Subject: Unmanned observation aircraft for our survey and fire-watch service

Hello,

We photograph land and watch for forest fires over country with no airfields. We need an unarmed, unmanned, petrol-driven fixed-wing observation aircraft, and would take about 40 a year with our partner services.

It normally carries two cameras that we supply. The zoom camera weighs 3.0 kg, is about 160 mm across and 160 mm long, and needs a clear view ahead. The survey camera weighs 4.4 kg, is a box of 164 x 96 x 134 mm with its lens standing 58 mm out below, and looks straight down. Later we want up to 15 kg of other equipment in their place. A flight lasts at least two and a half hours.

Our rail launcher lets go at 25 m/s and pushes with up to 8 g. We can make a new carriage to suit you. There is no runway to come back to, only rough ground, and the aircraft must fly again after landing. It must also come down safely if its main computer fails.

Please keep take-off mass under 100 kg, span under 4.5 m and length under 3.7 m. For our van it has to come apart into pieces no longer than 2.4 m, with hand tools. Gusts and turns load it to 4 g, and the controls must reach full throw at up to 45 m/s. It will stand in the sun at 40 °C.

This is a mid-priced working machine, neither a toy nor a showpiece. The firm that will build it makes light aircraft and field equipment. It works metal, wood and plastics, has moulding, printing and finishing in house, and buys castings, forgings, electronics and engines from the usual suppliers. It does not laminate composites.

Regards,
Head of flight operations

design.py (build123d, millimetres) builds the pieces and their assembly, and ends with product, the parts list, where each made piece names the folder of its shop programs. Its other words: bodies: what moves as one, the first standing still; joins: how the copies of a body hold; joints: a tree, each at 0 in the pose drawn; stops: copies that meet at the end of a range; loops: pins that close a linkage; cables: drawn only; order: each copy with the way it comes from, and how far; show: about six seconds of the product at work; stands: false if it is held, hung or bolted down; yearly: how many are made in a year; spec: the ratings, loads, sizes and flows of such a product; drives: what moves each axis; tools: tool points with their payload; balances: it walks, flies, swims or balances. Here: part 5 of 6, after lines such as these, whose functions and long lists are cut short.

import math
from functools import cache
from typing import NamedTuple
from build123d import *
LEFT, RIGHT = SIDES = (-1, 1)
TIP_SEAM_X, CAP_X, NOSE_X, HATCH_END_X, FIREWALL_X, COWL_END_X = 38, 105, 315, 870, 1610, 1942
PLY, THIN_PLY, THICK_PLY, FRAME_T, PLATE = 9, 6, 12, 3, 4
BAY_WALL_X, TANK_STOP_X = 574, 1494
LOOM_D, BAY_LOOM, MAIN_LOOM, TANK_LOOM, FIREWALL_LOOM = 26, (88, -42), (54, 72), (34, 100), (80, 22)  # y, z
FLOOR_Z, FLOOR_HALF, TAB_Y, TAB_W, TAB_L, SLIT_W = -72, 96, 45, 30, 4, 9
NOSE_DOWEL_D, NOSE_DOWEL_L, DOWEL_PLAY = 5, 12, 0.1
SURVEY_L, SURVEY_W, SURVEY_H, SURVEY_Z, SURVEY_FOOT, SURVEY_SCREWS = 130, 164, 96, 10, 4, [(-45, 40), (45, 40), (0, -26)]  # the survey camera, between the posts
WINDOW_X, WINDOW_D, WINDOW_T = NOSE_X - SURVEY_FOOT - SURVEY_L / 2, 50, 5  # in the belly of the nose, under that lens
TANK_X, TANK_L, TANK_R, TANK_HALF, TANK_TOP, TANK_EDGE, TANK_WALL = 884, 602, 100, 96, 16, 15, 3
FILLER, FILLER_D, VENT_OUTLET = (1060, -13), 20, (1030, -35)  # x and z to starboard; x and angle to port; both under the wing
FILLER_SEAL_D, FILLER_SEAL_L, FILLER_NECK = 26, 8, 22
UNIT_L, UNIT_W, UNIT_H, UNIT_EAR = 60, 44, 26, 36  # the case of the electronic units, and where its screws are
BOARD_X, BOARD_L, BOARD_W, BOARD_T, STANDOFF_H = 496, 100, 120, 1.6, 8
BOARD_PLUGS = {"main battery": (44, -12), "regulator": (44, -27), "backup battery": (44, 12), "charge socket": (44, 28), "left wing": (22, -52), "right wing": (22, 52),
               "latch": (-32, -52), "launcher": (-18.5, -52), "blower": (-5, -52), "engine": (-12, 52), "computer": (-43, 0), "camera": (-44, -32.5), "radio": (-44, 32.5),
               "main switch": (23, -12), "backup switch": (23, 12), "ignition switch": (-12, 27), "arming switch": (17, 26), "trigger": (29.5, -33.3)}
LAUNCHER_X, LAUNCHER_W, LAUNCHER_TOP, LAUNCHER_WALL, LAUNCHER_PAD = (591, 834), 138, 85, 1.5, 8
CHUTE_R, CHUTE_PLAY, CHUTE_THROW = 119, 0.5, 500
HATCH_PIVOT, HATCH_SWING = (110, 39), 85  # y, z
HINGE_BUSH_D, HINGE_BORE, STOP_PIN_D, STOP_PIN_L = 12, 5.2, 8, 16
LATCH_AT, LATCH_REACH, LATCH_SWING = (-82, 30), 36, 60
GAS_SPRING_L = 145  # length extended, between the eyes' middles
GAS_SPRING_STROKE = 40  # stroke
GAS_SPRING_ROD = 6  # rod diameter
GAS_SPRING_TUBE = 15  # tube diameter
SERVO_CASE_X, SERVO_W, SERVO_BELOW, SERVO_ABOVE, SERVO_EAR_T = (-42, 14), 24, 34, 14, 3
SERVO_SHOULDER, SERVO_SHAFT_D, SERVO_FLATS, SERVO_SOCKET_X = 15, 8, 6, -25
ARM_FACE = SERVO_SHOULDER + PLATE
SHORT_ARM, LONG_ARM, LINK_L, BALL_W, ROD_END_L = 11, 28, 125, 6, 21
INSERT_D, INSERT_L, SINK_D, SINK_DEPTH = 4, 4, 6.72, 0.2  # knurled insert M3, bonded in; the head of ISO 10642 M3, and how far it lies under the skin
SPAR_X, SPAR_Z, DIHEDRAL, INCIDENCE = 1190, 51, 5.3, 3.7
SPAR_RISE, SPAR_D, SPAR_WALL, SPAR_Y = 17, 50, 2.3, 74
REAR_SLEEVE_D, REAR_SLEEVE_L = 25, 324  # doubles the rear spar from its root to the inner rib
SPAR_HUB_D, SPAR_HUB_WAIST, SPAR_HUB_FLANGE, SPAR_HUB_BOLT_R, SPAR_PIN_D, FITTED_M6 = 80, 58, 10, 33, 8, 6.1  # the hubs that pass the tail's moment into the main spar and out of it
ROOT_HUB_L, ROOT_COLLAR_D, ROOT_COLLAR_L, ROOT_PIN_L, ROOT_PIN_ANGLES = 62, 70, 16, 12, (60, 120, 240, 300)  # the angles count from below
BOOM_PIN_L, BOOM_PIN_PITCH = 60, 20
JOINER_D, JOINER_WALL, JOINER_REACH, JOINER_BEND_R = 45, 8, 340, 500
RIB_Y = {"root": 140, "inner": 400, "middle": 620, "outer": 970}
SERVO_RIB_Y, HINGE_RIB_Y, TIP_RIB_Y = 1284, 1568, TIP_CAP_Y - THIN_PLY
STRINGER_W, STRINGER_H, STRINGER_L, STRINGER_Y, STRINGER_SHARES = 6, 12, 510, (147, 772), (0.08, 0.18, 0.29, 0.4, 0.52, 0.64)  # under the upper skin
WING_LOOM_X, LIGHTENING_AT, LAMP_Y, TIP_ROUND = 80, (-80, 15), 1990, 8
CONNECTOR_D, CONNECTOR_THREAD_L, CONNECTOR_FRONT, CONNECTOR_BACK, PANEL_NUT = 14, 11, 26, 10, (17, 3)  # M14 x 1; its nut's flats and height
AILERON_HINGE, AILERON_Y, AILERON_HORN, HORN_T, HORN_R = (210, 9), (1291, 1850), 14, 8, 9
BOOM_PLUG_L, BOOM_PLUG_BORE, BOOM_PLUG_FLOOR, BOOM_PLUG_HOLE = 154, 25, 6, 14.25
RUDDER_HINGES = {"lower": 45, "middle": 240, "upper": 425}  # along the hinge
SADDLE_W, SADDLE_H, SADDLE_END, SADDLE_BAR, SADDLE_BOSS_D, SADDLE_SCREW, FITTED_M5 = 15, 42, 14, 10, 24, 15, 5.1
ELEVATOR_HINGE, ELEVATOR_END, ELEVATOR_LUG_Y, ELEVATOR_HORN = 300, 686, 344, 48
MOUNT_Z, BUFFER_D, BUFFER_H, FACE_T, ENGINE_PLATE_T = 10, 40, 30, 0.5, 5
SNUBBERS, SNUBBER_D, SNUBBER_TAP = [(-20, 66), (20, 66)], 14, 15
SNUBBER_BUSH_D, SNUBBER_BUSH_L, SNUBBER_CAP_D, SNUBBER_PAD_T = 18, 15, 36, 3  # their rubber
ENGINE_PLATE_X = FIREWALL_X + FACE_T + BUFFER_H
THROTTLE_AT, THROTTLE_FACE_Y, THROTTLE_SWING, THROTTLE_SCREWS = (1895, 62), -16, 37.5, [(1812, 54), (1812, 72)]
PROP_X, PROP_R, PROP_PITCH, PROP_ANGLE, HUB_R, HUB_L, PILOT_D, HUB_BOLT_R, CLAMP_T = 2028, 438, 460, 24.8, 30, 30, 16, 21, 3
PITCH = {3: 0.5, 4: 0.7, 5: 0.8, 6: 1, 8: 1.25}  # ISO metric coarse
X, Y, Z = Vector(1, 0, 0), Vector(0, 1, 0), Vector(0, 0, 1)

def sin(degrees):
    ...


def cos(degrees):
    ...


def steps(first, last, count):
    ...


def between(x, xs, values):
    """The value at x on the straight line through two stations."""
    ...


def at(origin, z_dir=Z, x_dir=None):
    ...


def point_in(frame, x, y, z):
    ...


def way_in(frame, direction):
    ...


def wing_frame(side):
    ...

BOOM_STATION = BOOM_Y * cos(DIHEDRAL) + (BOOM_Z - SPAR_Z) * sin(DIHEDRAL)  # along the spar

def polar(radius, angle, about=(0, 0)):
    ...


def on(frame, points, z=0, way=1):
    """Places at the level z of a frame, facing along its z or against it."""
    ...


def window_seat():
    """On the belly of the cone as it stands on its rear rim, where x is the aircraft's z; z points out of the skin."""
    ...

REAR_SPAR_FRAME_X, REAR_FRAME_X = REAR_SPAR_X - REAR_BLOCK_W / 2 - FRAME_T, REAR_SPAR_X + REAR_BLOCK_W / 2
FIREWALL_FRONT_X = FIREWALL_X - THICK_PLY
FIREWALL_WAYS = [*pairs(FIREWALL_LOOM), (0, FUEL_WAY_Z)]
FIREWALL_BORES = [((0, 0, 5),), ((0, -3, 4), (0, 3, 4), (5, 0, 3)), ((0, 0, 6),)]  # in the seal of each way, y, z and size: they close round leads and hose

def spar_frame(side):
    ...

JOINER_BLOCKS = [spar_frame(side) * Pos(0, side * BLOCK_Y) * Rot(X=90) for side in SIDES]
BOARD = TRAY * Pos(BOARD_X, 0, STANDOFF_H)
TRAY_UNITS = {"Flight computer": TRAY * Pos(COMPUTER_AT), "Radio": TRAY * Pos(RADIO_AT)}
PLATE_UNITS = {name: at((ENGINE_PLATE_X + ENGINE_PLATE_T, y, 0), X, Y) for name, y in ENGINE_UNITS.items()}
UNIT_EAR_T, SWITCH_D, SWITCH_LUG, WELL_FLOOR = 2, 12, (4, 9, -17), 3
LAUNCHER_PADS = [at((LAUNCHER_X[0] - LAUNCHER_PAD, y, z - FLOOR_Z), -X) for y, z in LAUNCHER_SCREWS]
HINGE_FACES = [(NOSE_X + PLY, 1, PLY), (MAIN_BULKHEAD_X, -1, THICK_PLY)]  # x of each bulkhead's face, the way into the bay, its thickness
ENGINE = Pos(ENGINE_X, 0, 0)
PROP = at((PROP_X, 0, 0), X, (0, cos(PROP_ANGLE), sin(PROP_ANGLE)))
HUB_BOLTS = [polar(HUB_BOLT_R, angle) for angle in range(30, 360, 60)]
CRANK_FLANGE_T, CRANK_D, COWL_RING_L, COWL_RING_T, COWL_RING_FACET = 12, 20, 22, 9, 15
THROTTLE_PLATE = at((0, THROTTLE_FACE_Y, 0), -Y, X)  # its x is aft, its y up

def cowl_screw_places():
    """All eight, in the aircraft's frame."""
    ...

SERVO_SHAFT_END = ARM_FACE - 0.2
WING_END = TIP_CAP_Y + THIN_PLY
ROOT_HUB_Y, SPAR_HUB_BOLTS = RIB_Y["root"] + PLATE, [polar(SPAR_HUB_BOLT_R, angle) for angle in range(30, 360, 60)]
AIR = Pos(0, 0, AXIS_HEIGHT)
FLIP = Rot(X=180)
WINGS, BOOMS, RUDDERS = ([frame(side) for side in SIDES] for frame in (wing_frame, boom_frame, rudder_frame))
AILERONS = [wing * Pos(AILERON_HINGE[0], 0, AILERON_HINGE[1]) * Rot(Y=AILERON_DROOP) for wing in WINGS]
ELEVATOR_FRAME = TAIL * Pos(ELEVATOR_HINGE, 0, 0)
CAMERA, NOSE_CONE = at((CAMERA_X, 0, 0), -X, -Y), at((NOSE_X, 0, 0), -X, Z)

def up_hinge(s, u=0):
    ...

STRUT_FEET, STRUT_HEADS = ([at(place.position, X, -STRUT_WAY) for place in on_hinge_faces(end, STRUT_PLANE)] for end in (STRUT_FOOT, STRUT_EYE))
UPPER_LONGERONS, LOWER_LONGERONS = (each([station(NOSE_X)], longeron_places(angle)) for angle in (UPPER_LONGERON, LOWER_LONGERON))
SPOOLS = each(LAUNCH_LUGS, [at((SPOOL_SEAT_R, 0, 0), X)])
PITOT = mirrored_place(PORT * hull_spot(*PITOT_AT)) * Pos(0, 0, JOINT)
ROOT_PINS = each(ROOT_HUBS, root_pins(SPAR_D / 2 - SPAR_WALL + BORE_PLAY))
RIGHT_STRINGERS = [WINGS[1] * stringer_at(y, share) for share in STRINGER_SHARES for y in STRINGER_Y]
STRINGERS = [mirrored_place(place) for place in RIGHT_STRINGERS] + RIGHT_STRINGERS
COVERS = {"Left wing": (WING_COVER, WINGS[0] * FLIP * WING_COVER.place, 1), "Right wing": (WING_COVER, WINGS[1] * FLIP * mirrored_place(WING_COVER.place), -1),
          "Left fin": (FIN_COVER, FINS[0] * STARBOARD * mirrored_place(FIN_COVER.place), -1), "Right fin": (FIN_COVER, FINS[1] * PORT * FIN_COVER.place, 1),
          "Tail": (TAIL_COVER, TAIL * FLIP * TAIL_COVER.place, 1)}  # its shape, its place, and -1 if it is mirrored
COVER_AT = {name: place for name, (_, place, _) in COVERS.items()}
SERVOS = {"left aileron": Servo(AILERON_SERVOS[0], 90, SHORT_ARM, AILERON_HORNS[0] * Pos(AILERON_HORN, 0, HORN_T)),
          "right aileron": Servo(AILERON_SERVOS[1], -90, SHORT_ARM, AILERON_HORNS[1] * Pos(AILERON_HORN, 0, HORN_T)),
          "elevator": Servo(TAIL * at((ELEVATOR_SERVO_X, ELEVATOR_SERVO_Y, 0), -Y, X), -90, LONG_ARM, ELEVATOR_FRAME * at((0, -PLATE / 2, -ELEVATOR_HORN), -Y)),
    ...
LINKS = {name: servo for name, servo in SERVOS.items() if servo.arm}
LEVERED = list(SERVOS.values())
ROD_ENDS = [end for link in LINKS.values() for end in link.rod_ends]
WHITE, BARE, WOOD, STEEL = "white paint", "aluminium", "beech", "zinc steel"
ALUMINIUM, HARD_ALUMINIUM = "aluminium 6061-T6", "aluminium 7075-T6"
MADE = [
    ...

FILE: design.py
    ("ABS", WHITE, ["Left forward side", "Right forward side", "Hatch", "Left centre side", "Right centre side", "Left upper wing skin", "Left lower wing skin", "Right upper wing skin", "Right lower wing skin",
                    "Aileron skin A", "Aileron skin B", "Port boom skin", "Starboard boom skin", "Left outer fin skin", "Left inner fin skin", "Right inner fin skin", "Right outer fin skin",
                    "Port rudder skin", "Starboard rudder skin", "Upper tailplane skin", "Lower tailplane skin", "Elevator skin"]),
    ("PC", WHITE, ["Left cowl", "Right cowl"]),
    ("resin", WHITE, ["Nose band", "Left tip cap", "Left tip tail", "Right tip cap", "Right tip tail", "Left boom fairing", "Right boom fairing", "Boom cap",
                      "Fin cap", "Fin cap tail", "Switch well", *[f"{name} cover" for name in COVERS]]),
    ("resin", "white plastic", ["Nose joiner", "Lower rudder rib", "Upper rudder rib", *[f"{name} cover frame" for name in COVERS]]),
    ("ASA", "white plastic", ["Cowl ring"]),
    ("plywood", WOOD, ["Front bulkhead", "Bay wall", "Main bulkhead", "Tank stop", "Firewall", "Avionics floor", "Parachute floor", "Battery chock", "Inner rib", "Middle rib", "Outer rib",
                       "Tip spigot", "Middle aileron rib", "Front former", "Middle former", "Rear former", "Fin middle rib"]),
    ("plywood", WHITE, ["Aileron hinge rib", "Tip rib", "Inner aileron rib", "Outer aileron rib", "Fin root rib", "Fin top rib", "Lower hinge rib", "Middle hinge rib", "Upper hinge rib",
                        "Tail hinge rib", "Tail end rib", "Elevator rib", "Middle rudder rib"]),
    ("spruce", "spruce", ["Stringer"]),
    (ALUMINIUM, BARE, ["Nose ring", "Nose post", "Camera plate", "Spar frame", "Rear frame", "Firewall ring", "Spreader", "Snubber", "Upper longeron", "Lower longeron", "Tube block", "Rear spar block",
                       "Joiner", "Rear spar frame", "Front launch lug", "Rear launch lug", "Snubber cap",
                       "Tray", "Tray post", "Latch rib", "Latch hook", "Engine plate", "Engine post", "Throttle plate", "Clamp plate", "Nose tube", "Aileron tube", "Aileron horn",
                       "Saddle", "Fin collar", "Fin post", "Rudder servo plate", "Rudder tube", "Rudder coupler", "Elevator servo rib", "Elevator tube"]),
    (ALUMINIUM, WHITE, ["Nose tip", "Hub cap", "Aileron servo rib", "Elevator horn"]),
    (HARD_ALUMINIUM, BARE, ["Main spar", "Rear spar", "Boom rib", "Boom tube", "Front fin frame", "Rear fin frame", "Tail spar", "Tail pin", "Gooseneck", "Bridle cheek", "Short arm", "Long arm",
                            "Rear spar sleeve", "Root rib", "Root hub", "Boom hub", "Boom plug"]),
    ("stainless steel 304", "stainless steel", ["Firewall face", "Pushrod", "Launch spool", "Bridle sleeve"]),
    ("alloy steel 42CrMo4", STEEL, ["Rudder driver"]),
    ("brass C360", "brass", ["Hinge bush", "Eye bush", "Foot bush"]),
    ("HDPE", "white plastic", ["Tank"]),
    ("PC", "white plastic", ["Belly strip"]),
    ("ABS", "white plastic", ["Seam strip"]),
    ("foam", "dark grey", ["Tank pad", "Tank cradle"]),
    ("foam", "white plastic", ["Tear strip"]),
    ("FR4", "green", ["Power board"]),
]
STANDARD = {  # screws in metal are set with threadlocker
    "Nose screw": "ISO7380 M4x16", "Nose washer": "ISO7089 M4", "Camera screw": "ISO4762 M4x8", "Camera plate screw": "ISO4762 M6x16", "Nose post washer": "ISO7089 M6", "Nose post screw": "ISO4762 M6x20",
    "Survey camera washer": "ISO7089 M5", "Survey camera screw": "ISO4762 M5x16", "Spool screw": "ISO7380 M8x30", "Blower screw": "ISO10642 M3x16", "Bridle bolt": "ISO4762 M6x35", "Bridle nut": "ISO7040 M6",
    "Block screw": "ISO7380 M4x12", "Rear block screw": "ISO7380 M4x12", "Lock screw": "ISO4762 M6x16", "Wall screw": "TAPPING 3.5x13", "Blower nut": "ISO10511 M3", "Lug screw": "ISO7380 M5x12",
    "Nose dowel": f"ISO2338 {NOSE_DOWEL_D}x{NOSE_DOWEL_L}", "Trigger screw": "ISO4762 M3x6", "Root hub screw": "ISO4762 M6x12", "Boom hub screw": "ISO4762 M6x12", "Wing washer": "ISO7089 M6",
    "Floor screw": "ISO7380 M4x16", "Tray screw": "ISO7380 M4x12", "Unit screw": "ISO4762 M3x6", "Switch nut": "ISO4035 M12x0.75", "Board screw": "ISO4762 M3x14",
    "Launcher washer": "ISO7089 M5", "Launcher screw": "ISO4762 M5x16", "Latch pin": "ISO4762 M4x12", "Hinge washer": "ISO7089 M5", "Hinge bolt": "ISO4762 M5x30", "Hinge nut": "ISO7040 M5",
    "Stop pin": f"ISO2338 {STOP_PIN_D}x{STOP_PIN_L}", "Eye washer": "ISO7089 M4", "Eye screw": "ISO4762 M4x16", "Foot washer": "ISO7089 M4", "Foot bolt": "ISO7380 M4x40", "Foot nut": "ISO10511 M4",
    "Ring washer": "ISO7089 M5", "Ring screw": "ISO4762 M5x20", "Firewall screw": "ISO4762 M8x25", "Snubber screw": "ISO4762 M8x30", "Snubber bolt": "ISO4017 M8x16",
    "Buffer screw": "ISO4762 M8x12", "Post screw": "ISO4762 M6x20", "Flange bolt": "ISO4017 M6x20", "Throttle plate screw": "ISO7380 M4x12", "Cowl screw": "TAPPING 2.9x9.5",
    "Propeller bolt": "ISO4762 M6x45", "Hub screw": "ISO4762 M5x35", "Servo screw": "ISO4762 M3x8", "Latch servo screw": "ISO4762 M3x16", "Latch servo nut": "ISO10511 M3",
    "Arm washer": "ISO7089 M4", "Arm screw": "ISO7380 M4x10", "Ball washer": "ISO7089 M3", "Ball screw": "ISO4762 M3x10", "Jam nut": "ISO4032 M3", "Coupler bolt": "ISO4017 M3x16",
    "Wing bolt": "ISO4762 M6x16", "Red lamp": "LED 5", "Green lamp": "LED 5", "Saddle screw": "ISO7380 M5x12", "Tail screw": "ISO4762 M5x8",
    "Cover insert": f"INSERT M3x{INSERT_L}", "Cover screw": "ISO10642 M3x8"}
ENGINE_UNIT = "two-stroke petrol motor, air-cooled opposed twin of 110 cc, bore 45, stroke 35, 7.8 kW at 6000 rpm, with carburettor, jacketed silencer, ignition pick-up and brushless 24 V 300 W generator with rotor sensors"
SERVO_UNIT = "sealed brushless servo 24 V, 5 N m rated, 10 N m peak, 190 deg/s, 1.5 A"
BUFFER_UNIT, ROD_END_UNIT = f"rubber buffer mount {BUFFER_D} x {BUFFER_H} M8, two tapped holes", "female rod end M3, right-hand, bore 3, 2.4 kN"
SPRING_PIN = ("slotted spring pin ISO 8752 3 x 16, heavy duty, 6.32 kN", "spring steel", "oiled spring steel", 0.53)
BATTERY = ("lithium iron phosphate pack 25.6 V 8 Ah with protection board and thermistor", "abs", "dark blue plastic", 1950)
SWITCH = ("thermoset plastic", "black plastic", 22)
GAS_SPRING = f"gas spring with eyes {GAS_SPRING_ROD}/{GAS_SPRING_TUBE}, stroke {GAS_SPRING_STROKE}, length {GAS_SPRING_L}, 100 N"
LAUNCHER_UNIT = "parachute launcher: a spring-driven piston, 250 J, on a sear with a 24 V 2 A release solenoid and a socket for a safing pin, with its packed parachute for 100 kg and pilot chute"
BUSH = ("flanged plain bush 10 x 12 x 7, flange 18, plastic", "filled pa6 with solid lubricant", "dark grey plastic", 0.56)


def unit(name, material, finish, grams, *threads, **words):
    return {"bought": name, "material": material, "finish": finish, "grams": grams, **({"threads": list(threads)} if threads else {}), **words}


def thread(d, place, depth, male=False, pitch=None):
    """From the place's origin, down its z."""
    return {"male": male, "d": d, "pitch": pitch or PITCH[d], "from": list(place.position), "to": list(point_in(place, 0, 0, -depth))}


CONNECTOR_THREAD = thread(CONNECTOR_D, Pos(0, 0, CONNECTOR_THREAD_L), CONNECTOR_THREAD_L, True, 1)
pieces = {name: {"folder": name.lower().replace(" ", "_"), "material": material, "finish": finish} for material, finish, names in MADE for name in names}
pieces |= {name: {"bought": size} for name, size in STANDARD.items()}
pieces |= {
    "Dome": unit("optical glass dome 28 x 2", "glass", "clear", 5),
    "Camera": unit("daylight observation camera with zoom lens, 12 V 8 W", "aluminium", "black paint", 3000),
    "Survey camera": unit("metric aerial survey camera with 80 mm lens, shutter, image motion compensation and its own recorder, 12 V 6 W", "aluminium", "grey paint", 4400, *[thread(5, Pos(screw), 10) for screw in SURVEY_SCREWS]),
    "Window": unit(f"optical glass window {WINDOW_D} x {WINDOW_T}", "glass", "clear", 24),
    "Filler valve": unit("fuel filler coupling with shut-off valve, push-in stem 10", "aluminium", "aluminium", 26),
    "Hose barb": unit("tank lead-through for hose 4 mm at both ends, push-in stem 10", "brass", "brass", 14),
    "Vent valve": unit("tank vent with float valve, for hose 4 mm, push-in stem 10", "brass", "brass", 13),
    "Tank grommet": unit("fuel tank grommet for a hole of 14, NBR", "rubber NBR", "black rubber", 1),
    "Cable sleeve": unit("flanged cable grommet 16 x 19 x 13, EPDM", "rubber EPDM", "black rubber", 1.6),
    "Filler seal": unit(f"rubber ring {FILLER_D} x {FILLER_SEAL_D} x {FILLER_SEAL_L}, NBR", "rubber NBR", "black rubber", 2.5),
    "Port lead seal": unit("flanged sealing insert 19 x 13 for one lead of 5, FKM", "rubber FKM", "black rubber", 7),
    "Starboard lead seal": unit("flanged sealing insert 19 x 13 for leads of 4, 4 and 3, FKM", "rubber FKM", "black rubber", 7),
    "Hose seal": unit("flanged sealing insert 19 x 13 for one hose of 6, FKM", "rubber FKM", "black rubber", 7),
    "Snubber bush": unit(f"flanged rubber bush {SNUBBER_D} x {SNUBBER_BUSH_D} x {SNUBBER_BUSH_L}, flange {SNUBBER_CAP_D} x {SNUBBER_PAD_T}, NBR 70 Shore A", "rubber NBR", "black rubber", 4.6),
    "Frame grommet": unit("snap-in cable grommet for a hole of 26 in 3 mm sheet, NBR", "rubber NBR", "black rubber", 1.1),
    "Rib grommet": unit("snap-in cable grommet for a hole of 26 in 5 mm sheet, NBR", "rubber NBR", "black rubber", 1.3),
    "Fin grommet": unit("snap-in cable grommet for a hole of 12 in 3 mm sheet, NBR", "rubber NBR", "black rubber", 0.5),
    "Horn pin": unit(*SPRING_PIN, flexible=True), "Coupler pin": unit(*SPRING_PIN, flexible=True),
    "Saddle pin": unit(f"slotted spring pin ISO 8752 3 x {SADDLE_BOSS_D}, heavy duty, 6.32 kN", *SPRING_PIN[1:3], 0.8, flexible=True),
    "Root hub pin": unit(f"slotted spring pin ISO 8752 {SPAR_PIN_D} x {ROOT_PIN_L}, heavy duty, 42.76 kN", *SPRING_PIN[1:3], 2.7),
    "Boom hub pin": unit(f"slotted spring pin ISO 8752 {SPAR_PIN_D} x {BOOM_PIN_L}, heavy duty, 42.76 kN", *SPRING_PIN[1:3], 13.4),
    "Gas spring tube": unit(GAS_SPRING, "mild steel S235", "black paint", 45), "Gas spring rod": unit(GAS_SPRING, "steel C35", "chrome", 23),
    "Regulator": unit("generator controller: rectifier and charge regulator 27.6 V 11 A, with a parking input that turns the stopped rotor to its index and holds it", "aluminium", "black paint", 180),
    "Ignition unit": unit("twin capacitor-discharge ignition unit, 12 V 0.5 A", "aluminium", "grey paint", 150),
    "Fuel pump": unit("fuel pump with filter, 12 V 0.3 A", "aluminium", "aluminium", 140),
    "Flight computer": unit("flight computer with gyros, pitot and static pressure sensors and a CAN port, 5 V 0.6 A", "aluminium", "grey paint", 110),
    "Trigger unit": unit("parachute trigger with its own barometer, accelerometer and watchdog, a servo output and four switched outputs, 24 V 0.05 A", "aluminium", "#a03028 paint", 35),
    "Navigator": unit("satellite receiver with patch aerial and compass, CAN, 24 V 0.05 A", "abs", "black plastic", 25),
    "Pitot probe": unit("pitot-static probe on a mast, for two hoses", "aluminium", WHITE, 12),
    "Radio": unit("command and video radio, 12 V 0.8 A", "aluminium", "black paint", 130),
    "Radio aerial": unit("stub dipole aerial 2.4 GHz with coaxial socket", "abs", "black plastic", 12),
    "Charge socket": unit("keyed push-pull panel socket with its sealing cap, bush M14, 3 pins, 5 A", "brass", "nickel", 28, CONNECTOR_THREAD),
    "Master switch": unit("sealed two-pole toggle switch, bush M12, 28 V 20 A", *SWITCH, thread(SWITCH_D, Pos(0, 0, 12), 12, True, 0.75)),
    "Ignition switch": unit("sealed toggle switch, bush M12, 28 V 20 A", *SWITCH, thread(SWITCH_D, Pos(0, 0, 12), 12, True, 0.75)),
    "Arming switch": unit("sealed toggle switch with a pull-to-unlock lever, bush M12, 28 V 20 A", *SWITCH, thread(SWITCH_D, Pos(0, 0, 12), 12, True, 0.75)),
    "Main battery": unit(*BATTERY), "Backup battery": unit(*BATTERY),
    "Battery strap": unit("hook-and-loop webbing strap 25 x 500", "webbing", "black", 15, flexible=True),
    "Board spacer": unit("aluminium spacer 6 x 3.2 x 8", "aluminium", "aluminium", 0.4),
    "Launcher": unit(LAUNCHER_UNIT, "aluminium", "black paint", 1200, *[thread(5, pad, LAUNCHER_PAD - 0.5) for pad in LAUNCHER_PADS]),
    "Parachute": unit(LAUNCHER_UNIT, "fabric", "#d8641e", 2900),
    "Airbag": unit("vented landing airbag, 60 litres, with its inlet sleeve, folded in its tear-open cover, on hook-and-loop tape", "fabric", "white fabric", 525),
    "Bag tape": unit("loop tape 30 x 120, for bonding", "fabric", "white fabric", 1.5),
    "Blower": unit("airbag blower with check valve, 24 V 2 A", "abs", "black plastic", 110),
    "Buffer plate": unit(BUFFER_UNIT, "zinc steel", STEEL, 22.2, thread(8, FLIP, 8)),
    "Buffer rubber": unit(BUFFER_UNIT, "rubber, 55 shore a", "black", 36.6, flexible=True),
    "Engine": unit(ENGINE_UNIT, "aluminium", "grey paint", 3500, *[thread(4, place, 9) for place in on(ENGINE.inverse() * THROTTLE_PLATE, THROTTLE_SCREWS)]),
    "Crankshaft": unit(ENGINE_UNIT, "steel", "steel", 400, thread(5, Pos(0, 0, HUB_L), 15), *[thread(6, Pos(bolt), CRANK_FLANGE_T) for bolt in HUB_BOLTS]),
    "Throttle lever": unit(ENGINE_UNIT, "steel", STEEL, 24, thread(3, Pos(LONG_ARM, 0, PLATE + ARM_FACE), PLATE)),
    "Cowl washer": unit("rubber washer 3 x 7 x 0.8, EPDM", "rubber", "white rubber", 0.03),
    "Propeller": unit(f"two-blade pusher propeller {2 * PROP_R} x {PROP_PITCH}, laminated beech", "beech", WHITE, 420),
    "Servo case": unit(SERVO_UNIT, "aluminium", "black paint", 190),
    "Servo output": unit(SERVO_UNIT, "steel", "steel", 5, thread(4, Pos(0, 0, SERVO_SHAFT_END), 11)),
    "Rod end": unit(ROD_END_UNIT, "zinc steel", STEEL, 4.5, thread(3, Pos(0, 0, -ROD_END_L) * FLIP, 10)),
    "Rod end ball": unit(ROD_END_UNIT, "bearing steel", "chrome", 1.5),
    "Aileron bush": unit(*BUSH), "Elevator bush": unit(*BUSH), "Rudder bush": unit(*BUSH),
    "Connector": unit("keyed push-pull panel connector with its plug, bush M14, 10 pins, 5 A", "brass", "nickel", 28, CONNECTOR_THREAD),
    "Panel nut": unit(f"panel nut M{CONNECTOR_D} x 1, {PANEL_NUT[0]} across flats, {PANEL_NUT[1]} high", "brass", "nickel", 2.5, thread(CONNECTOR_D, Pos(0, 0, PANEL_NUT[1]), PANEL_NUT[1], pitch=1)),
}
for name, finish in (("Cowl screw", WHITE), ("Cover screw", WHITE), ("Hub screw", WHITE), ("Red lamp", "#a03028 plastic"), ("Green lamp", "#2c7a44 plastic")):
    pieces[name]["finish"] = finish


def of(name, *numbers):
    """Copies by their numbers; the first, if none is given."""
    return [f"{name}-{n}" for n in numbers or [1]]


def run(name, count, first=1):
    return of(name, *range(first, first + count))


def one(*names):
    return [f"{name}-1" for name in names]


def share(n, *names, count=1):
    """The n-th set of count copies of each piece."""
    return [copy for name in names for copy in run(name, count, (n - 1) * count + 1)]


def spot(place, *offset):
    return [round(v, 3) for v in point_in(AIR * place, *offset or (0, 0, 0))]


def heading(place, direction=Z):
    return [round(v, 6) for v in way_in(place, direction)]


HANDS = [(1, "left", LEFT), (2, "right", RIGHT)]
ARMS = of("Short arm", 1, 2) + of("Long arm", 1, 2) + run("Rudder driver", 2) + one("Latch hook")  # on each servo


def ball(n):
    return share(n, "Ball washer", "Rod end ball", "Ball screw")


def fin_skins(hand):
    return one(f"{hand.title()} outer fin skin", f"{hand.title()} inner fin skin")


def wing_skins(hand):
    return one(f"{hand.title()} upper wing skin", f"{hand.title()} lower wing skin")


AILERON_RIBS = ("Inner aileron rib", "Middle aileron rib", "Outer aileron rib")
RUDDER_RIBS = ("Lower rudder rib", "Middle rudder rib", "Upper rudder rib")
HINGE_RIBS = ("Lower hinge rib", "Middle hinge rib", "Upper hinge rib")
WING_RIBS = ("Root rib", "Inner rib", "Middle rib", "Outer rib", "Aileron servo rib", "Aileron hinge rib", "Tip rib")
FORMERS = ("Front former", "Middle former", "Rear former")

bodies = {"airframe": one("Main bulkhead"),
          "propeller": one("Crankshaft", "Propeller", "Clamp plate", "Hub cap", "Hub screw") + run("Propeller bolt", 6),
          "elevator": one("Elevator tube", "Elevator horn") + run("Elevator rib", 6) + run("Elevator skin", 4) + ball(6),
          "throttle": one("Throttle lever") + ball(8),
          "latch": share(7, "Servo output", "Arm washer", "Arm screw") + one("Latch hook"),
          "parachute": one("Parachute"),
          "hatch": one("Hatch", "Latch rib", "Latch pin") + share(1, "Gooseneck", "Stop pin", "Eye bush", "Eye washer", "Eye screw", count=2)}
STRUTS = [(1, "front"), (2, "rear")]
for n, end in STRUTS:
    bodies |= {f"{end} spring rod": of("Gas spring rod", n), f"{end} spring tube": of("Gas spring tube", n)}
for n, hand, _ in HANDS:
    bodies[f"{hand} aileron"] = share(n, "Aileron tube", "Aileron horn", "Horn pin", "Aileron skin A", "Aileron skin B", *AILERON_RIBS) + ball(2 * n)
    bodies[f"{hand} rudder"] = (share(4 + n, "Servo output", "Arm washer", "Arm screw") + of("Middle rudder rib", 2 + n) + share(n, "Coupler bolt", count=2)
                                + share(n, "Rudder driver", "Rudder coupler", "Coupler pin", "Rudder tube", "Port rudder skin", "Starboard rudder skin", *RUDDER_RIBS))
for n, name in enumerate(LINKS, 1):
    bodies[f"{name} arm"] = share(n, "Servo output", "Arm washer", "Arm screw") + [ARMS[n - 1]] + ball(2 * n - 1)
    bodies[f"{name} rod"] = of("Pushrod", n) + share(n, "Rod end", "Jam nut", count=2)


def hinge(name, place, swing=None, on="airframe", axis=Z, **words):
    return {"name": name, "type": "hinge", "on": on, "moves": name, "at": spot(place), "axis": heading(place, axis), **({"range": swing} if swing else {}), **words}


def slide(name, place, axis, on="airframe", **words):
    return {**hinge(name, place, on=on, axis=axis, **words), "type": "slide"}


SURFACE_SWING, RUDDER_SWING = [-20, 20], [-25, 25]
joints = [hinge("propeller", PROP),
          *[hinge(f"{hand} aileron", AILERONS[n - 1] * Pos(0, side * HINGE_RIB_Y, 0), SURFACE_SWING, axis=Y) for n, hand, side in HANDS],
          hinge("elevator", ELEVATOR_FRAME, SURFACE_SWING, axis=Y),
          *[hinge(f"{hand} rudder", up_hinge(RUDDER_HINGES["middle"])[n - 1], RUDDER_SWING) for n, hand, _ in HANDS],
          hinge("throttle", THROTTLE_PLATE * Pos(THROTTLE_AT), [-THROTTLE_SWING, THROTTLE_SWING]),
          hinge("latch", SERVOS["latch"].place, [0, LATCH_SWING]),
          hinge("hatch", at((sum(x for x, _, _ in HINGE_FACES) / 2, *HATCH_PIVOT), -X), [0, HATCH_SWING], after={"latch": LATCH_SWING}, holds_by=one("Latch hook", "Latch pin")),
          *[hinge(f"{end} spring rod", STRUT_FEET[n - 1]) for n, end in STRUTS],
          *[slide(f"{end} spring tube", STRUT_FEET[n - 1], -X, f"{end} spring rod") for n, end in STRUTS],
          slide("parachute", Pos(sum(LAUNCHER_X) / 2, 0, FLOOR_Z), Z, swing=[0, CHUTE_THROW], after={"latch": LATCH_SWING, "hatch": HATCH_SWING}, comes_out=True, holds_by="load"),
          *[hinge(f"{name} arm", link.place) for name, link in LINKS.items()],
          *[hinge(f"{name} rod", link.balls[0], on=f"{name} arm") for name, link in LINKS.items()]]
loops = [{"between": [f"{name} rod", name], "at": spot(link.balls[1]), "axis": heading(link.place)} for name, link in LINKS.items()]
loops += [{"between": [f"{end} spring tube", "hatch"], "at": spot(STRUT_HEADS[n - 1]), "axis": [1, 0, 0]} for n, end in STRUTS]

SERVO_TORQUE, SERVO_PEAK, SERVO_SPEED = 5, 10, 190
LEVERAGE = {"left aileron": AILERON_HORN / SHORT_ARM, "right aileron": AILERON_HORN / SHORT_ARM, "elevator": ELEVATOR_HORN / LONG_ARM}
drives = [{"joint": "propeller", "by": one("Engine", "Crankshaft"), "rated": 12.4, "peak": 13.5, "speed": 36000}]  # 7.1 and 7.7 bar of mean pressure
drives += [{"joint": name, "by": share(n, "Servo case", "Servo output"), "rated": round(SERVO_TORQUE * ratio, 1), "peak": round(SERVO_PEAK * ratio, 1), "speed": round(SERVO_SPEED / ratio)}
           for n, name in enumerate(SERVOS, 1) for ratio in [LEVERAGE.get(name, 1)]]

joins = []


def join(firsts, seconds, kind="glue"):
    """Skins are bonded to metal with elastic MS polymer, and all else with toughened epoxy."""
    joins.extend([a, b, kind] for a in firsts for b in seconds)


BAY_BULKHEADS, TANK_FRAMES = one("Front bulkhead", "Bay wall", "Main bulkhead"), run("Spar frame", 2) + one("Rear spar frame", "Rear frame")
FORWARD_SIDES, CENTRE_SIDES = one("Left forward side", "Right forward side"), one("Left centre side", "Right centre side")
join(one("Nose tip"), one("Dome", "Nose band"))
join(one("Nose joiner"), one("Nose band", "Nose cone"))
join(one("Nose ring", "Window"), one("Nose cone"))
join(run("Nose dowel", 2), one("Nose ring"), "press")
join(run("Upper longeron", 2), BAY_BULKHEADS + TANK_FRAMES + one("Tank stop", "Firewall ring"))
join(run("Lower longeron", 2), BAY_BULKHEADS + TANK_FRAMES)
join(one("Avionics floor"), BAY_BULKHEADS[:2])
join(one("Parachute floor"), BAY_BULKHEADS[1:])
join(run("Tank cradle", 3), run("Lower longeron", 2))
join(run("Tube block", 2), one("Joiner"))
join(run("Bridle cheek", 2), one("Rear frame"))
join(one("Radio aerial") + run("Battery chock", 2), one("Avionics floor"))
join(one("Navigator"), one("Root rib"))
join(one("Switch well", "Pitot probe"), FORWARD_SIDES[1:])
join(FORWARD_SIDES, BAY_BULKHEADS)
join(CENTRE_SIDES, TANK_FRAMES + one("Main bulkhead", "Tank stop", "Firewall ring", "Tear strip", "Seam strip"))
join(CENTRE_SIDES[:1], CENTRE_SIDES[1:])
join(FORWARD_SIDES[:1], FORWARD_SIDES[1:])
join(one("Seam strip"), one("Tank stop"))
join(one("Belly strip"), FORWARD_SIDES + CENTRE_SIDES)
join(one("Airbag"), FORWARD_SIDES[1:] + CENTRE_SIDES)  # by the outer half of its tape
join(one("Bag tape"), FORWARD_SIDES[:1] + CENTRE_SIDES[:1])
join(one("Firewall face"), one("Firewall", "Cowl ring"))
join(run("Tank grommet", 3), one("Tank"), "snap")
for n, stem in enumerate(one("Filler valve", "Hose barb", "Vent valve"), 1):
    join([stem], of("Tank grommet", n), "press")
for n, seat in enumerate(run("Aileron servo rib", 2) + one("Camera plate", "Root rib"), 1):
    join(of("Cable sleeve", n), [seat], "press")
FIREWALL_SEAL_COPIES = one("Port lead seal", "Starboard lead seal", "Hose seal")
join(FIREWALL_SEAL_COPIES, one("Firewall"), "press")
join(one("Filler seal"), one("Filler valve", "Right centre side"), "press")
for n, frame in enumerate(TANK_FRAMES, 1):
    join(share(n, "Frame grommet", count=2), [frame], "snap")
for n in range(1, 5):
    join(of("Rib grommet", n), of("Boom rib", n), "snap")
join(one("Fin grommet"), of("Rear fin frame", 2), "snap")
COVER_SKINS = dict(zip(COVERS, one("Left lower wing skin", "Right lower wing skin", "Left inner fin skin", "Right inner fin skin", "Lower tailplane skin")))
for n, (name, covered) in enumerate(COVER_SKINS.items(), 1):
    join(one(f"{name} cover frame"), [covered])
    join(share(n, "Cover insert", count=4), one(f"{name} cover frame"))
join(run("Battery strap", 2), one("Main battery", "Backup battery", "Avionics floor"), "tie")  # drawn tight and closed by hook and loop
join(one("Hatch"), run("Gooseneck", 2) + one("Latch rib"))
for n, pad_seat in enumerate(one("Main bulkhead", "Tank stop"), 1):
    join(of("Tank pad", n), [pad_seat])
    join(of("Stop pin", n), of("Gooseneck", n), "press")
    join(of("Snubber bush", n), of("Snubber", n), "press")
for n in range(1, 5):
    join(of("Tail pin", n), of("Saddle", (n + 1) // 2))
    join(of("Saddle pin", n), of("Tail pin", n) + of("Saddle", (n + 1) // 2), "press")
for n, hand, _ in HANDS:
    join(share(n, "Upper longeron", "Lower longeron"), [FORWARD_SIDES[n - 1], CENTRE_SIDES[n - 1]])
    join(share(n, "Front launch lug", "Rear launch lug"), of("Upper longeron", n) + [CENTRE_SIDES[n - 1]])
    join(of("Nose tube", n), wing_skins(hand) + share(n, *WING_RIBS))
    join(share(n, "Stringer", count=len(RIGHT_STRINGERS)), wing_skins(hand)[:1])
    join(share(n, "Stringer", count=len(RIGHT_STRINGERS))[::2], share(n, "Inner rib", "Middle rib"))
    join(share(n, "Stringer", count=len(RIGHT_STRINGERS))[1::2], of("Outer rib", n))
    join(of("Saddle", n), share(n, "Front fin frame", "Rear fin frame"))
    for collar, frame in zip(share(n, "Fin collar", count=2), share(n, "Front fin frame", "Rear fin frame")):
        join([collar], [frame, *of("Boom tube", n)])
    boom_skins, rudder_skins = share(n, "Port boom skin", "Starboard boom skin"), share(n, "Port rudder skin", "Starboard rudder skin")
    join(share(n, "Main spar", "Rear spar"), share(n, *WING_RIBS[1:]) + share(n, "Boom rib", count=2))
    join(of("Main spar", n), share(n, "Root rib", "Root hub", "Boom hub"))
    join(of("Rear spar sleeve", n), share(n, "Rear spar", "Root rib"))
    join(share(n, "Root hub pin", count=len(ROOT_PIN_ANGLES)), share(n, "Root hub", "Main spar"), "press")
    join(share(n, "Boom hub pin", count=2), share(n, "Boom hub", "Main spar"), "press")
    join(wing_skins(hand), share(n, *WING_RIBS))
    join(wing_skins(hand)[:1], wing_skins(hand)[1:] + one(f"{hand.title()} boom fairing"))
    join(one(f"{hand.title()} tip cap"), of("Tip spigot", n) + one(("Red lamp", "Green lamp")[n - 1]))
    join(one(f"{hand.title()} tip tail"), of("Tip spigot", n) + one(f"{hand.title()} tip cap"))
    join(of("Tip spigot", n), share(n, "Tip rib", "Main spar", "Rear spar"))
    for bush, seat, kind in zip(share(n, "Aileron bush", count=3), share(n, *WING_RIBS[-3:]), ("press", "glue", "glue")):
        join([bush], [seat], kind)
    join(share(n, "Aileron tube", "Aileron skin A", "Aileron skin B"), share(n, *AILERON_RIBS))
    join(of("Aileron skin A", n), of("Aileron skin B", n))
    join(of("Horn pin", n), share(n, "Aileron horn", "Aileron tube"), "press")
    join(of("Boom plug", n), of("Boom tube", n))
    join(of("Boom tube", n) + boom_skins, share(n, *FORMERS, "Front fin frame", "Rear fin frame"))
    join(boom_skins[:1], boom_skins[1:])
    join(of("Boom cap", n), boom_skins)
    join(fin_skins(hand), share(n, "Front fin frame", "Rear fin frame", "Fin root rib", "Fin middle rib", "Fin top rib", *HINGE_RIBS))
    join(of("Rudder servo plate", n), fin_skins(hand)[:1] + one(f"{hand.title()} fin cover frame"))
    join(fin_skins(hand)[:1], fin_skins(hand)[1:])
    join(share(n, "Fin cap", "Fin cap tail"), of("Fin top rib", n))
    join(of("Fin cap", n), of("Fin cap tail", n))
    join(of("Fin post", n), share(n, *HINGE_RIBS))
    for bush, seat in zip(share(n, "Rudder bush", count=3), share(n, *HINGE_RIBS)):
        join([bush], [seat])
    join(of("Rudder tube", n) + rudder_skins, share(n, *RUDDER_RIBS))
    join(of("Rudder tube", n), of("Middle rudder rib", 2 + n))
    join(rudder_skins[:1], rudder_skins[1:])
    join(of("Coupler pin", n), share(n, "Rudder coupler", "Rudder tube"), "press")
    join(of("Elevator bush", n), of("Tail hinge rib", n))
    join(of("Elevator bush", 2 + n), of("Tail end rib", n))
    join(one("Elevator tube") + share(n, "Elevator skin", count=2), share(n, "Elevator rib", count=3))
    join(of("Elevator skin", 2 * n - 1), of("Elevator skin", 2 * n))
    join(one("Elevator horn"), of("Elevator rib", 3 * n - 2))
join(one("Elevator horn"), one("Elevator tube"))
join(run("Tail spar", 2) + one("Upper tailplane skin", "Lower tailplane skin"), one("Elevator servo rib") + run("Tail hinge rib", 2) + run("Tail end rib", 2))
join(one("Upper tailplane skin"), one("Lower tailplane skin"))


# Order of assembly

def put(copies, way=None, travel=60, **words):
    return {"put": copies, **({"from": [round(v, 6) for v in way], "travel": travel} if way else {}), **words}


def group(name, *steps):
    return {"group": name, "steps": list(steps)}


def one_by_one(copies, way, travel=60):
    return [put([copy], way, travel) for copy in copies]


def servo_steps(n, screws=None):
    """Into its plate, with its arm, driver or hook."""
    out = way_in(LEVERED[n - 1].place, Z)
    return [put(share(n, "Servo case", "Servo output"), out, 80), put(screws or share(n, "Servo screw", count=4), out, 40), *one_by_one([ARMS[n - 1], *share(n, "Arm washer", "Arm screw")], out, 30)]


def rod_group(n):
    ends = [way_in(end, Z) for end in ROD_ENDS[2 * n - 2:2 * n]]
    return group(f"rod {n}", put(of("Pushrod", n)),
                 *[step for k, out in enumerate(ends, 2 * n - 1) for step in (put(of("Jam nut", k), out, 20), put(share(k, "Rod end", "Rod end ball"), out, 20))])


def rod_steps(n, way=None):
    out = way_in(list(LINKS.values())[n - 1].place, Z)
    return [put(share(n, "Ball washer", count=2), way or out, 30), put([f"@rod {n}"], way or out, 30), put(share(n, "Ball screw", count=2), out, 30)]


def covered_skin(name):
    """A skin with a servo's cover in it."""
    out, n = way_in(COVER_AT[name], Z), list(COVERS).index(name) + 1
    return [group(f"{name} cover frame", put(one(f"{name} cover frame")), put(share(n, "Cover insert", count=4), out, 20)),
            group(f"{name} skin", put([COVER_SKINS[name]]), put([f"@{name} cover frame"], -out, 30), put(one(f"{name} cover"), out, 30), put(share(n, "Cover screw", count=4), out, 30))]

def hinge_steps(n):
    """A gooseneck and its gas spring, onto their bulkhead."""
    into = X * HINGE_FACES[n - 1][1]
    return [put(share(n, "Hinge bush", "Foot bush"), into, 25), put([f"@gooseneck {n}"], path=[list(into * 9), [0, 0, 150]]),
            *one_by_one(share(n, "Hinge washer", "Hinge bolt"), into, 35), *one_by_one(of("Hinge washer", 2 + n) + of("Hinge nut", n), -into, 30),
            put(of("Eye bush", n), into, 20), put(share(n, "Gas spring rod", "Gas spring tube"), into, 20), *one_by_one(share(n, "Eye washer", "Eye screw"), into, 25),
            *one_by_one(of("Foot washer", 2 + n) + of("Foot bolt", n), -into, 45), *one_by_one(share(n, "Foot washer", "Foot nut"), into, 20)]


def along_joiner(side):
    """A cheek's way round the bend and off the end."""
    rises = [JOINER_BEND_R - math.sqrt(JOINER_BEND_R ** 2 - y ** 2) for y in (10, 28, 46)]
    return [[0, side * 18, b - a] for a, b in zip(rises, rises[1:])] + [list(way_in(spar_frame(side), Y * side) * 320)]


def fuselage_steps():
    up = [way_in(block, Y) for block in JOINER_BLOCKS]
    spans = [way_in(wing, Y * side) for wing, side in zip(WINGS, SIDES)]

    def bridle_pin(n):
        return [put(of("Bridle sleeve", n), Z, 30), put(of("Bridle bolt", n), -Y, 40), put(of("Bridle nut", n), Y, 20)]
    return [
        group("centre box", put(one("Joiner")), *[put(of("Bridle cheek", n), path=along_joiner(side)) for n, _, side in HANDS],
              *[step for n in (1, 2) for step in (put(of("Tube block", n), spans[n - 1], 320), put(of("Lock screw", n), up[n - 1], 30))],
              put(of("Spar frame", 1), -X, 110), put(run("Front launch lug", 2), X), put(of("Block screw", 1, 2, 5, 6) + run("Lug screw", 4), -X, 30),
              put(of("Spar frame", 2), X, 180), put(of("Block screw", 3, 4, 7, 8) + run("Lug screw", 4, 5), X, 30),
              put(run("Frame grommet", 2), -X, 15), put(run("Frame grommet", 2, 3), -X, 15), *bridle_pin(1)),
        group("rear frame", put(one("Rear frame")), put(run("Rear spar block", 2) + run("Rear launch lug", 2) + run("Frame grommet", 2, 7), -X),
              put(of("Rear block screw", 3, 4, 7, 8) + run("Lug screw", 4, 13), X, 30), put(one("Rear spar frame"), -X),
              put(of("Rear block screw", 1, 2, 5, 6) + run("Lug screw", 4, 9) + run("Frame grommet", 2, 5), -X, 30)),
        group("tank", put(one("Tank")), put(of("Tank grommet", 2), X, 30), put(one("Hose barb"), X, 40)),
        group("firewall", put(one("Firewall")), put(one("Firewall face"), X), put(one("Cowl ring"), X), put(FIREWALL_SEAL_COPIES, -X), put(one("Fuel pump"), -X), put(run("Wall screw", 2), -X),
              *[put(of("Buffer plate", n, 4 + n) + of("Buffer rubber", n), X) for n in range(1, 5)], put(run("Snubber", 2), X), put(run("Spreader", 6), -X),
              put(run("Firewall screw", 4) + run("Snubber screw", 2), -X)),
        group("bay wall", put(one("Bay wall")), *servo_steps(7, run("Latch servo screw", 4)), put(run("Latch servo nut", 4), X)),
        group("tray", put(one("Tray")), put(one(*TRAY_UNITS, "Trigger unit"), Z), put(run("Unit screw", 4) + run("Trigger screw", 2), Z),
              put(run("Board spacer", 4), Z), put(one("Power board"), Z), put(run("Board screw", 4), Z)),
        group("avionics", put(one("Avionics floor")), put(one("Radio aerial"), -Z), put(run("Tray post", 4), Z), put(run("Floor screw", 4), -Z), put(run("Battery chock", 2), Z), put(one("Main battery", "Backup battery"), Z, 120),
              put(run("Battery strap", 2), in_place="threaded"), put(["@tray"], Z), put(run("Tray screw", 4), Z)),
        group("nose ring", put(one("Nose ring")), put(run("Nose dowel", 2), X, 30)),
        group("nose", put(one("Nose cone")), put(one("Window"), way_in(NOSE_CONE * window_seat(), Z), 20), put(one("Nose joiner"), X, 230), put(["@nose ring"], X, 30), *one_by_one(one("Nose band", "Nose tip", "Dome"), -X)),
        *[group(f"gooseneck {n}", put(of("Gooseneck", n)), put(of("Stop pin", n), X * -way, 30)) for n, (_, way, _) in enumerate(HINGE_FACES, 1)],
        group("front", put(one("Front bulkhead")), *hinge_steps(1), put(one("Survey camera"), -X), put(run("Nose post", 4), -X, 160),
              put(run("Survey camera washer", 3) + run("Nose post washer", 4), X), put(run("Survey camera screw", 3) + run("Nose post screw", 4), X),
              *one_by_one(one("Camera plate") + of("Cable sleeve", 3), -X), put(run("Camera plate screw", 4), -X), put(one("Camera"), -X), put(run("Camera screw", 4), -X)),
        group("latch rib", put(one("Latch rib")), put(one("Latch pin"), -X, 30)),
        group("parachute floor", put(one("Parachute floor")), put(one("Blower"), -Z), put(run("Blower screw", 2), Z), put(run("Blower nut", 2), -Z)),
        group("switches", put(one("Switch well")), put(one("Master switch", "Ignition switch", "Arming switch", "Charge socket"), -Y, 40), put(run("Switch nut", 3) + of("Panel nut", 6), Y)),
        group("right forward side", put(FORWARD_SIDES[1:]), put(["@switches"], -Y), put(one("Pitot probe"), way_in(PITOT, Z), 30)),
        put(one("Main bulkhead")), *hinge_steps(2), put(of("Tank pad", 1), X), *[put(of("Lower longeron", n), way_in(LOWER_LONGERONS[n - 1], X), 30) for n in (1, 2)],
        *one_by_one(run("Tank cradle", 2) + ["@centre box", *of("Tank cradle", 3), "@rear frame"], X, 500), *bridle_pin(2),
        put(["@tank"], X, 800), put(of("Tank grommet", 1), Y, 30), *one_by_one(of("Tank grommet", 3) + one("Vent valve"), Z, 30),
        *one_by_one(of("Tank pad", 2) + one("Tank stop"), X, 200),
        *[put(of("Upper longeron", n), path=[list(way_in(UPPER_LONGERONS[n - 1], X) * 25), [0, 100 * side, -100]]) for n, _, side in HANDS],
        put(one("Firewall ring"), X), put(one("Seam strip"), Z), put(["@parachute floor"], -X, 600), put(["@bay wall"], -X, 400),
        put(one("Launcher", "Parachute"), Z, 260), *[put(run(name, 2), -X, 30) for name in ("Launcher washer", "Launcher screw")], put(["@avionics"], -X, 350), put(["@front"], -X),
        put(["@nose"], -X, 340), put(FORWARD_SIDES[:1], -Y, 150), put(["@right forward side"], Y, 150),
        *[put(run(name, 4), path=[[45, 0, 0], [0, 0, 60]]) for name in ("Nose washer", "Nose screw")],
        *[put([CENTRE_SIDES[n - 1]], path=[[0, side * 40, 0], list(spans[n - 1] * 340)]) for n, _, side in HANDS], *one_by_one(one("Filler valve", "Filler seal"), Y), put(one("Tear strip"), Z),
        *one_by_one(one("Belly strip", "Bag tape", "Airbag"), -Z), *[put(of(name, n, n + 2), way_in(SPOOLS[n - 1], Z), 40) for n in (1, 2) for name in ("Launch spool", "Spool screw")],
        put(["@firewall"], X), put(run("Ring washer", 8), X), put(run("Ring screw", 8), X),
        put(["@latch rib"], path=[[-10, 0, 0], [0, 0, 150]]), put(one("Hatch"), Z, 120)]


def engine_steps():
    return [group("engine plate", put(one("Engine plate")), put(one(*PLATE_UNITS), X), put(run("Unit screw", 4, 5), X)),
            group("engine", put(one("Engine", "Crankshaft", "Throttle lever")), put(run("Engine post", 4), -X, 120),
                  *[put(run("Flange bolt", 2, 2 * n - 1), path=[[25, 0, 0], [0, 100 * side, 0]]) for n, _, side in HANDS],
                  put(["@engine plate"], -X), put(run("Post screw", 4), -X), put(one("Throttle plate"), -Y, 100), put(run("Throttle plate screw", 2), -Y), *servo_steps(4), *rod_steps(4)),
            put(["@engine"], X), *[put(share(n, "Buffer screw", count=2), path=[[20, 0, 0], [0, 100 * side, 0]]) for n, _, side in HANDS],
            *[put(run(name, 2), X, 25) for name in ("Snubber bush", "Snubber cap", "Snubber bolt")],
            put(one("Left cowl"), -Y, 200), put(one("Right cowl"), Y, 200),
            *[step for n, place in enumerate(cowl_screw_places(), 1) for step in one_by_one(share(n, "Cowl washer", "Cowl screw"), way_in(place, Z), 30)],
            *one_by_one(one("Propeller", "Clamp plate"), X), put(run("Propeller bolt", 6), X), *one_by_one(one("Hub cap", "Hub screw"), X)]


def wing_group(n, hand, side):
    out, up, aft = (way_in(WINGS[n - 1], way) for way in (Y * side, Z, X))
    bushes, socket_screws = share(n, "Aileron bush", count=3), run("Block screw", 8, 8 * n + 1)
    port, starboard = [socket_screws[k] for k in (2, 3, 6, 7)], [socket_screws[k] for k in (0, 1, 4, 5)]
    inner, outer = (screws + share(2 * n - 1 + k, "Boom hub screw", count=len(SPAR_HUB_BOLTS)) for k, screws in enumerate((port, starboard)[::side]))
    pins = range((n - 1) * len(ROOT_PIN_ANGLES), n * len(ROOT_PIN_ANGLES))
    stringers = range((n - 1) * len(RIGHT_STRINGERS), n * len(RIGHT_STRINGERS), len(STRINGER_Y))
    over, under = of("Aileron skin B" if side == LEFT else "Aileron skin A", n), of("Aileron skin A" if side == LEFT else "Aileron skin B", n)

    def from_tip(*copies):
        return one_by_one(copies, out, WING_END)
    return [group(f"{hand} socket", put(of("Boom rib", 2 * n - 1)), put(run("Tube block", 2, 2 * n + 1) + of("Boom hub", n), out, 80), put(inner, -out, 30), put(of("Boom rib", 2 * n), out), put(outer, out, 30),
                  put(of("Rib grommet", 2 * n - 1), -out, 15), put(of("Rib grommet", 2 * n), out, 15)),
            group(f"{hand} servo rib", put(of("Aileron servo rib", n)), put(bushes[:1] + of("Cable sleeve", n), -out, 30), *servo_steps(n), put(of("Aileron tube", n), out, 60),
                  put(of("Aileron horn", n), -out, 30), put(of("Horn pin", n), aft, 30), *rod_steps(n)),
            group(f"{hand} hinge rib", put(of("Aileron hinge rib", n)), put(bushes[1:2], -out, 30)),
            group(f"{hand} tip rib", put(of("Tip rib", n)), put(bushes[2:], -out, 30)),
            group(f"{hand} tip", put(one(f"{hand.title()} tip cap")), put(one(("Red lamp", "Green lamp")[n - 1]), aft, 260), put(one(f"{hand.title()} tip tail"), aft, 30)),
            group(f"{hand} root", put(of("Root rib", n)), put(of("Root hub", n), out), put(share(n, "Root hub screw", count=len(SPAR_HUB_BOLTS)), -out, 30),
                  put(of("Connector", n), out, 40), put(of("Panel nut", n) + (one("Navigator") + of("Cable sleeve", 4)) * (side == LEFT), -out, 30)),
            group(f"{hand} rear spar", put(of("Rear spar", n)), put(of("Rear spar sleeve", n), -out, REAR_SLEEVE_L + 20)),
            group(f"{hand} wing", put(of("Main spar", n)), put([f"@{hand} root"], -out, 160), *[put(of("Root hub pin", k + 1), way_in(ROOT_PINS[k], Z), 30) for k in pins], put([f"@{hand} rear spar"], out, 160),
                  *from_tip(*share(n, "Inner rib", "Middle rib"), f"@{hand} socket", *of("Outer rib", n), f"@{hand} servo rib", *share(n, *AILERON_RIBS[:2]),
                            f"@{hand} hinge rib", *share(n, AILERON_RIBS[2]), f"@{hand} tip rib", *of("Tip spigot", n)),
                  put(share(n, "Boom hub pin", count=2), -aft, 80), put(of("Nose tube", n), -aft, 30), *[put(run("Stringer", 2, k + 1), way_in(STRINGERS[k], X), 30) for k in stringers],
                  put(over, up, 80), put(under, -up, 80), put(wing_skins(hand)[:1], up, 160), put([f"@{hand.title()} wing skin"], -up, 100),
                  put([f"@{hand} tip"], out), put(one(f"{hand.title()} boom fairing"), way_in(BOOMS[n - 1], Z), 120)),
            put([f"@{hand} wing"], out, 320), *[put(share(n, name, count=2), -up, 80) for name in ("Wing washer", "Wing bolt")]]


def boom_group(n, hand, side):
    up, out, bushes = way_in(RUDDERS[0], Y), Y * side, share(n, "Rudder bush", count=3)
    hinges = [group(f"{hand} {name}", put(of(name, n)), put([bush], up, 30)) for name, bush in zip(HINGE_RIBS, bushes)]
    rudder = group(f"{hand} rudder", put(of("Rudder servo plate", n)), *servo_steps(4 + n), *one_by_one(share(n, "Rudder coupler", "Rudder tube"), up, 40),
                   put(of("Coupler pin", n), -out, 30), put(share(n, "Coupler bolt", count=2), up, 20),
                   *one_by_one([*of("Lower rudder rib", n), f"@{hand} Lower hinge rib", *of("Middle rudder rib", 2 + n), f"@{hand} Middle hinge rib", *of("Middle rudder rib", n), f"@{hand} Upper hinge rib",
                                *share(n, "Upper rudder rib", "Fin post")], up, 560),
                   put(of("Port rudder skin", n), -Y), put(of("Starboard rudder skin", n), Y))
    frames = group(f"{hand} frames", put(of("Saddle", n)), put(share(n, "Tail pin", count=2), -out), put(share(n, "Saddle pin", count=2), Z, 30),
                   put(of("Front fin frame", n), -X), put(run("Saddle screw", 2, 4 * n - 3), -X), put(of("Rear fin frame", n), X), put(run("Saddle screw", 2, 4 * n - 1), X),
                   put(share(n, "Fin collar", count=2), -Z, 80), *[put(one("Fin grommet"), -X, 15)] * (side == RIGHT))
    return [*hinges, rudder, frames, group(f"{hand} boom plug", put(of("Boom plug", n)), put(of("Connector", 2 + n), X, BOOM_PLUG_L + 30), put(of("Panel nut", 2 + n), -X, 30)),
            group(f"{hand} boom", put(of("Boom tube", n)), put([f"@{hand} boom plug"], -X, BOOM_PLUG_L + 20), *one_by_one(share(n, *FORMERS) + [f"@{hand} frames"], X, 1300),
                  put(of("Port boom skin", n), -Y, 100), put(of("Starboard boom skin", n), Y, 100), put(of("Boom cap", n), X), put(fin_skins(hand)[:1], out, 100),
                  put(share(n, "Fin root rib", "Fin middle rib", "Fin top rib"), -out), put([f"@{hand} rudder"], -out, 100), put([f"@{hand.title()} fin skin"], -out, 120),
                  *one_by_one(share(n, "Fin cap", "Fin cap tail"), Z))]


def tail_steps():
    def half(n, side):
        ribs_, out = share(n, "Elevator rib", count=3), Y * side
        return [*one_by_one(ribs_[:2] + of("Elevator bush", n) + of("Tail hinge rib", n) + ribs_[2:] + of("Elevator bush", 2 + n) + (of("Tail end rib", n) if side == LEFT else ["@tail end rib"]), out, 720)]
    return [group("tail end rib", put(of("Tail end rib", 2)), put(of("Connector", 5), -Y, 40), put(of("Panel nut", 5), Y, 30)),
            group("elevator", put(one("Elevator tube")), put(one("Elevator horn"), Y, 720)),
            group("tailplane", put(one("Elevator servo rib")), *servo_steps(3), put(run("Tail spar", 2), Y, 740), put(["@elevator"], X),
                  *half(1, LEFT), *half(2, RIGHT),
                  put(of("Elevator skin", 1, 3), Z), put(of("Elevator skin", 2, 4), -Z), put(one("Upper tailplane skin"), Z), put(["@Tail skin"], -Z, 80), *rod_steps(3, -Z)),
            group("tail", put(["@tailplane"]), put(["@left boom"], -Y, 100), put(["@right boom"], Y, 100), put(run("Tail screw", 4), -Z)),
            put(["@tail"], X, 200), *[put(run("Lock screw", 2, 2 * n + 1), way_in(BOOMS[n - 1], -Z), 80) for n in (1, 2)]]


order = [*[rod_group(n) for n in range(1, 5)], *[step for name in COVERS for step in covered_skin(name)], *fuselage_steps(), *engine_steps(),
         *[step for hand in HANDS for step in wing_group(*hand) + boom_group(*hand)], *tail_steps()]


# Supply rails. 24 V: each battery has its own 20 A fuse, its own pole of the master switch and its own diode to the bus, a transistor of 2 milliohms at most that carries 20 A continuously; the generator's regulator (11 A, fused at 15 A) floats the main one.
# Both are charged through the socket beside the switches, in the starboard side. Every load leaves the bus through a fuse of its own, so that no other fault stops the controls or the recovery:
# the ailerons', rudders', elevator's, throttle's and latch's servos (1.5 A, fused at 3 A, drivers and encoders inside), by the wing looms, the engine loom and the latch's lead;
# the navigator (1 A), by the left wing loom; the launcher's solenoid, behind the arming switch, and the airbag's blower (2 A, fused at 4 A); the trigger unit (1 A); the 5 V converter (1 A) for the flight computer;
# and the 12 V converter (3 A) for both cameras, the radio and, behind the ignition switch and the relay, ignition unit and fuel pump (each branch 1.5 A). Each wing lamp has its series resistor.
# The computer gives the servo signals, works the relay, the solenoid and the blower, and reads both batteries' voltage; the pick-up's lead times the ignition unit, which passes the speed on.
# To land it stops the engine and waits for the propeller to run down. By the parking lead it has the regulator turn the generator to bottom dead centre, where the blades lie level, and hold it there.
# Then it opens the latch, fires the launcher and starts the blower. The latch's signal passes through the trigger unit, which needs neither computer nor converter: when that signal stops, or the
# aircraft falls, the unit drops the relay, opens the latch, and works solenoid and blower by its own outputs. Once the propeller has run down, its fourth switched output gives the parking command, through the board and the same lead. The safing pin is drawn and the arming switch closed on the rail, with the hatch shut.
# Looms are tied to the longerons and have a loop of slack at each connector, and hoses are wired on
cables = []
HOSE, WEBBING = "yellow rubber", "orange fabric"


def cable(d, points, first=None, last=None, finish="black rubber", start="airframe"):
    """Through points in the aircraft's frame; it leaves the body start along first, and arrives along last."""
    points = [Vector(p) for p in points]
    legs = [(b - a).normalized() for a, b in zip(points, points[1:])]
    ways = [first or legs[0], *[a + b for a, b in zip(legs, legs[1:])], last or legs[-1]]
    through = [["airframe", spot(Pos(p)), [round(v, 4) for v in way.normalized()]] for p, way in zip(points, ways)]
    through[0][0] = start
    cables.append({"d": d, "finish": finish, "through": through})


def coil(x, y, a, b, levels, first, last):
    """A loop of slack about x, y with the half axes a and b, from one level to the other between two angles."""
    return [(x + a * cos(angle), y + b * sin(angle), between(angle, (first, last), levels)) for angle in steps(first, last, abs(last - first) // 60)]


def within(frame, points, side=RIGHT):
    return [point_in(frame, x, side * y, z) for x, y, z in points]


def plug(name, along=0):
    x, y = BOARD_PLUGS[name]
    return point_in(BOARD, x + along, y, BOARD_T)


def socket(place, side, out=0):
    return point_in(place, side * 15, 0, UNIT_H + 6 + out)


def servo_plug(name, out=0):
    return point_in(SERVOS[name].place, SERVO_SOCKET_X, 0, -SERVO_BELOW - 6 - out)


def lane_points(points, side, lane):
    return [Vector(x, side * (y + lane[0]), z + lane[1]) for x, y, z in points]


def down_the_side(start, side, lane, bend=None):
    """From the board, over the tray's edge, behind the switch well and through the bay wall. A thick loom takes a wider arch, of the radius bend."""
    y, z = BAY_LOOM
    x, reach = min(start.X, 520), (y + lane[0] - abs(start.Y)) / 2
    arch = [(x, side * u, 56 + v - lane[1]) for u, v in (polar(reach, angle, (abs(start.Y) + reach, 0)) for angle in (150, 90, 30))]
    way = [(x + 4, y, 36), (x / 2 + 276 + 6 * side, y, 0), (BAY_WALL_X - 16, y, z + 3), (BAY_WALL_X + 20, y, z)]
    if bend:
        arch, way = [(x - 5, side * u, v) for u, v in (polar(bend, angle, (abs(start.Y) + bend, 52)) for angle in (150, 105, 60, 15))], way[1:]
    return [start, *arch, *lane_points(way, side, lane)]


def over_the_tank(side, lane):
    """Past the launcher, under the gooseneck, and through the main bulkhead and the spar frames."""
    y, z = TANK_LOOM
    past = lane_points([(690, 84, -20), (750, 82, 36), (810, 81, 58)], side, lane)
    through = lane_points([(LAUNCHER_X[1] + 6, 75, 62), (HATCH_END_X, *MAIN_LOOM), (TANK_X + 40, y, 86)], side, (0.6 * lane[0], lane[1]))
    return past + through + lane_points([(SPAR_X - 50, y, z), (SPAR_X + 38, y, z)], side, lane)


def to_the_firewall(start, side, lane):
    """It ends in a loop, so that the firewall can be drawn off."""
    loop = [(x, y, z) for x, z, y in coil(TANK_STOP_X + 48, 66, 24, 24, (38, 58), 60, -300)]
    return down_the_side(start, side, lane) + over_the_tank(side, lane) + lane_points([(REAR_SPAR_FRAME_X, *TANK_LOOM), (REAR_FRAME_X, *TANK_LOOM), (TANK_STOP_X + 14, *TANK_LOOM), *loop], side, lane)


def through_the_firewall(way, bore=0):
    """Down from the loop, and straight through one bore of a seal."""
    y, z = (a + b for a, b in zip(FIREWALL_WAYS[way], FIREWALL_BORES[way][bore]))
    return [Vector(FIREWALL_FRONT_X - 26, 0.94 * y, z + 9), *[Vector(x, y, z) for x in (FIREWALL_FRONT_X - 10, FIREWALL_FRONT_X - 2, FIREWALL_X + 2, ENGINE_PLATE_X + 10)]]


def along_the_wing(side, lane, last):
    """From the root connector through the ribs, as far as the station last."""
    stations = [y for y in (RIB_Y["inner"], RIB_Y["middle"], BOOM_STATION - 33, BOOM_STATION + 33, RIB_Y["outer"]) if y < last]
    return within(wing_frame(side), [(WING_LOOM_X + lane[0] / 2, ROOT_HUB_Y + CONNECTOR_BACK, SPAR_RISE + lane[1] / 2), *[(WING_LOOM_X + lane[0], y, SPAR_RISE + lane[1]) for y in stations]], side)


REGULATOR, IGNITION = PLATE_UNITS.values()
WING_SLACK = coil(SPAR_X + WING_LOOM_X, 50, 28, 28, (84, 46), -90, 360)  # each wing is plugged in 150 from the hull
BOOM_SLACK = coil(1290, 0, 28, 22, (-20, -34), 30, 630)  # each boom is plugged in behind its rear block
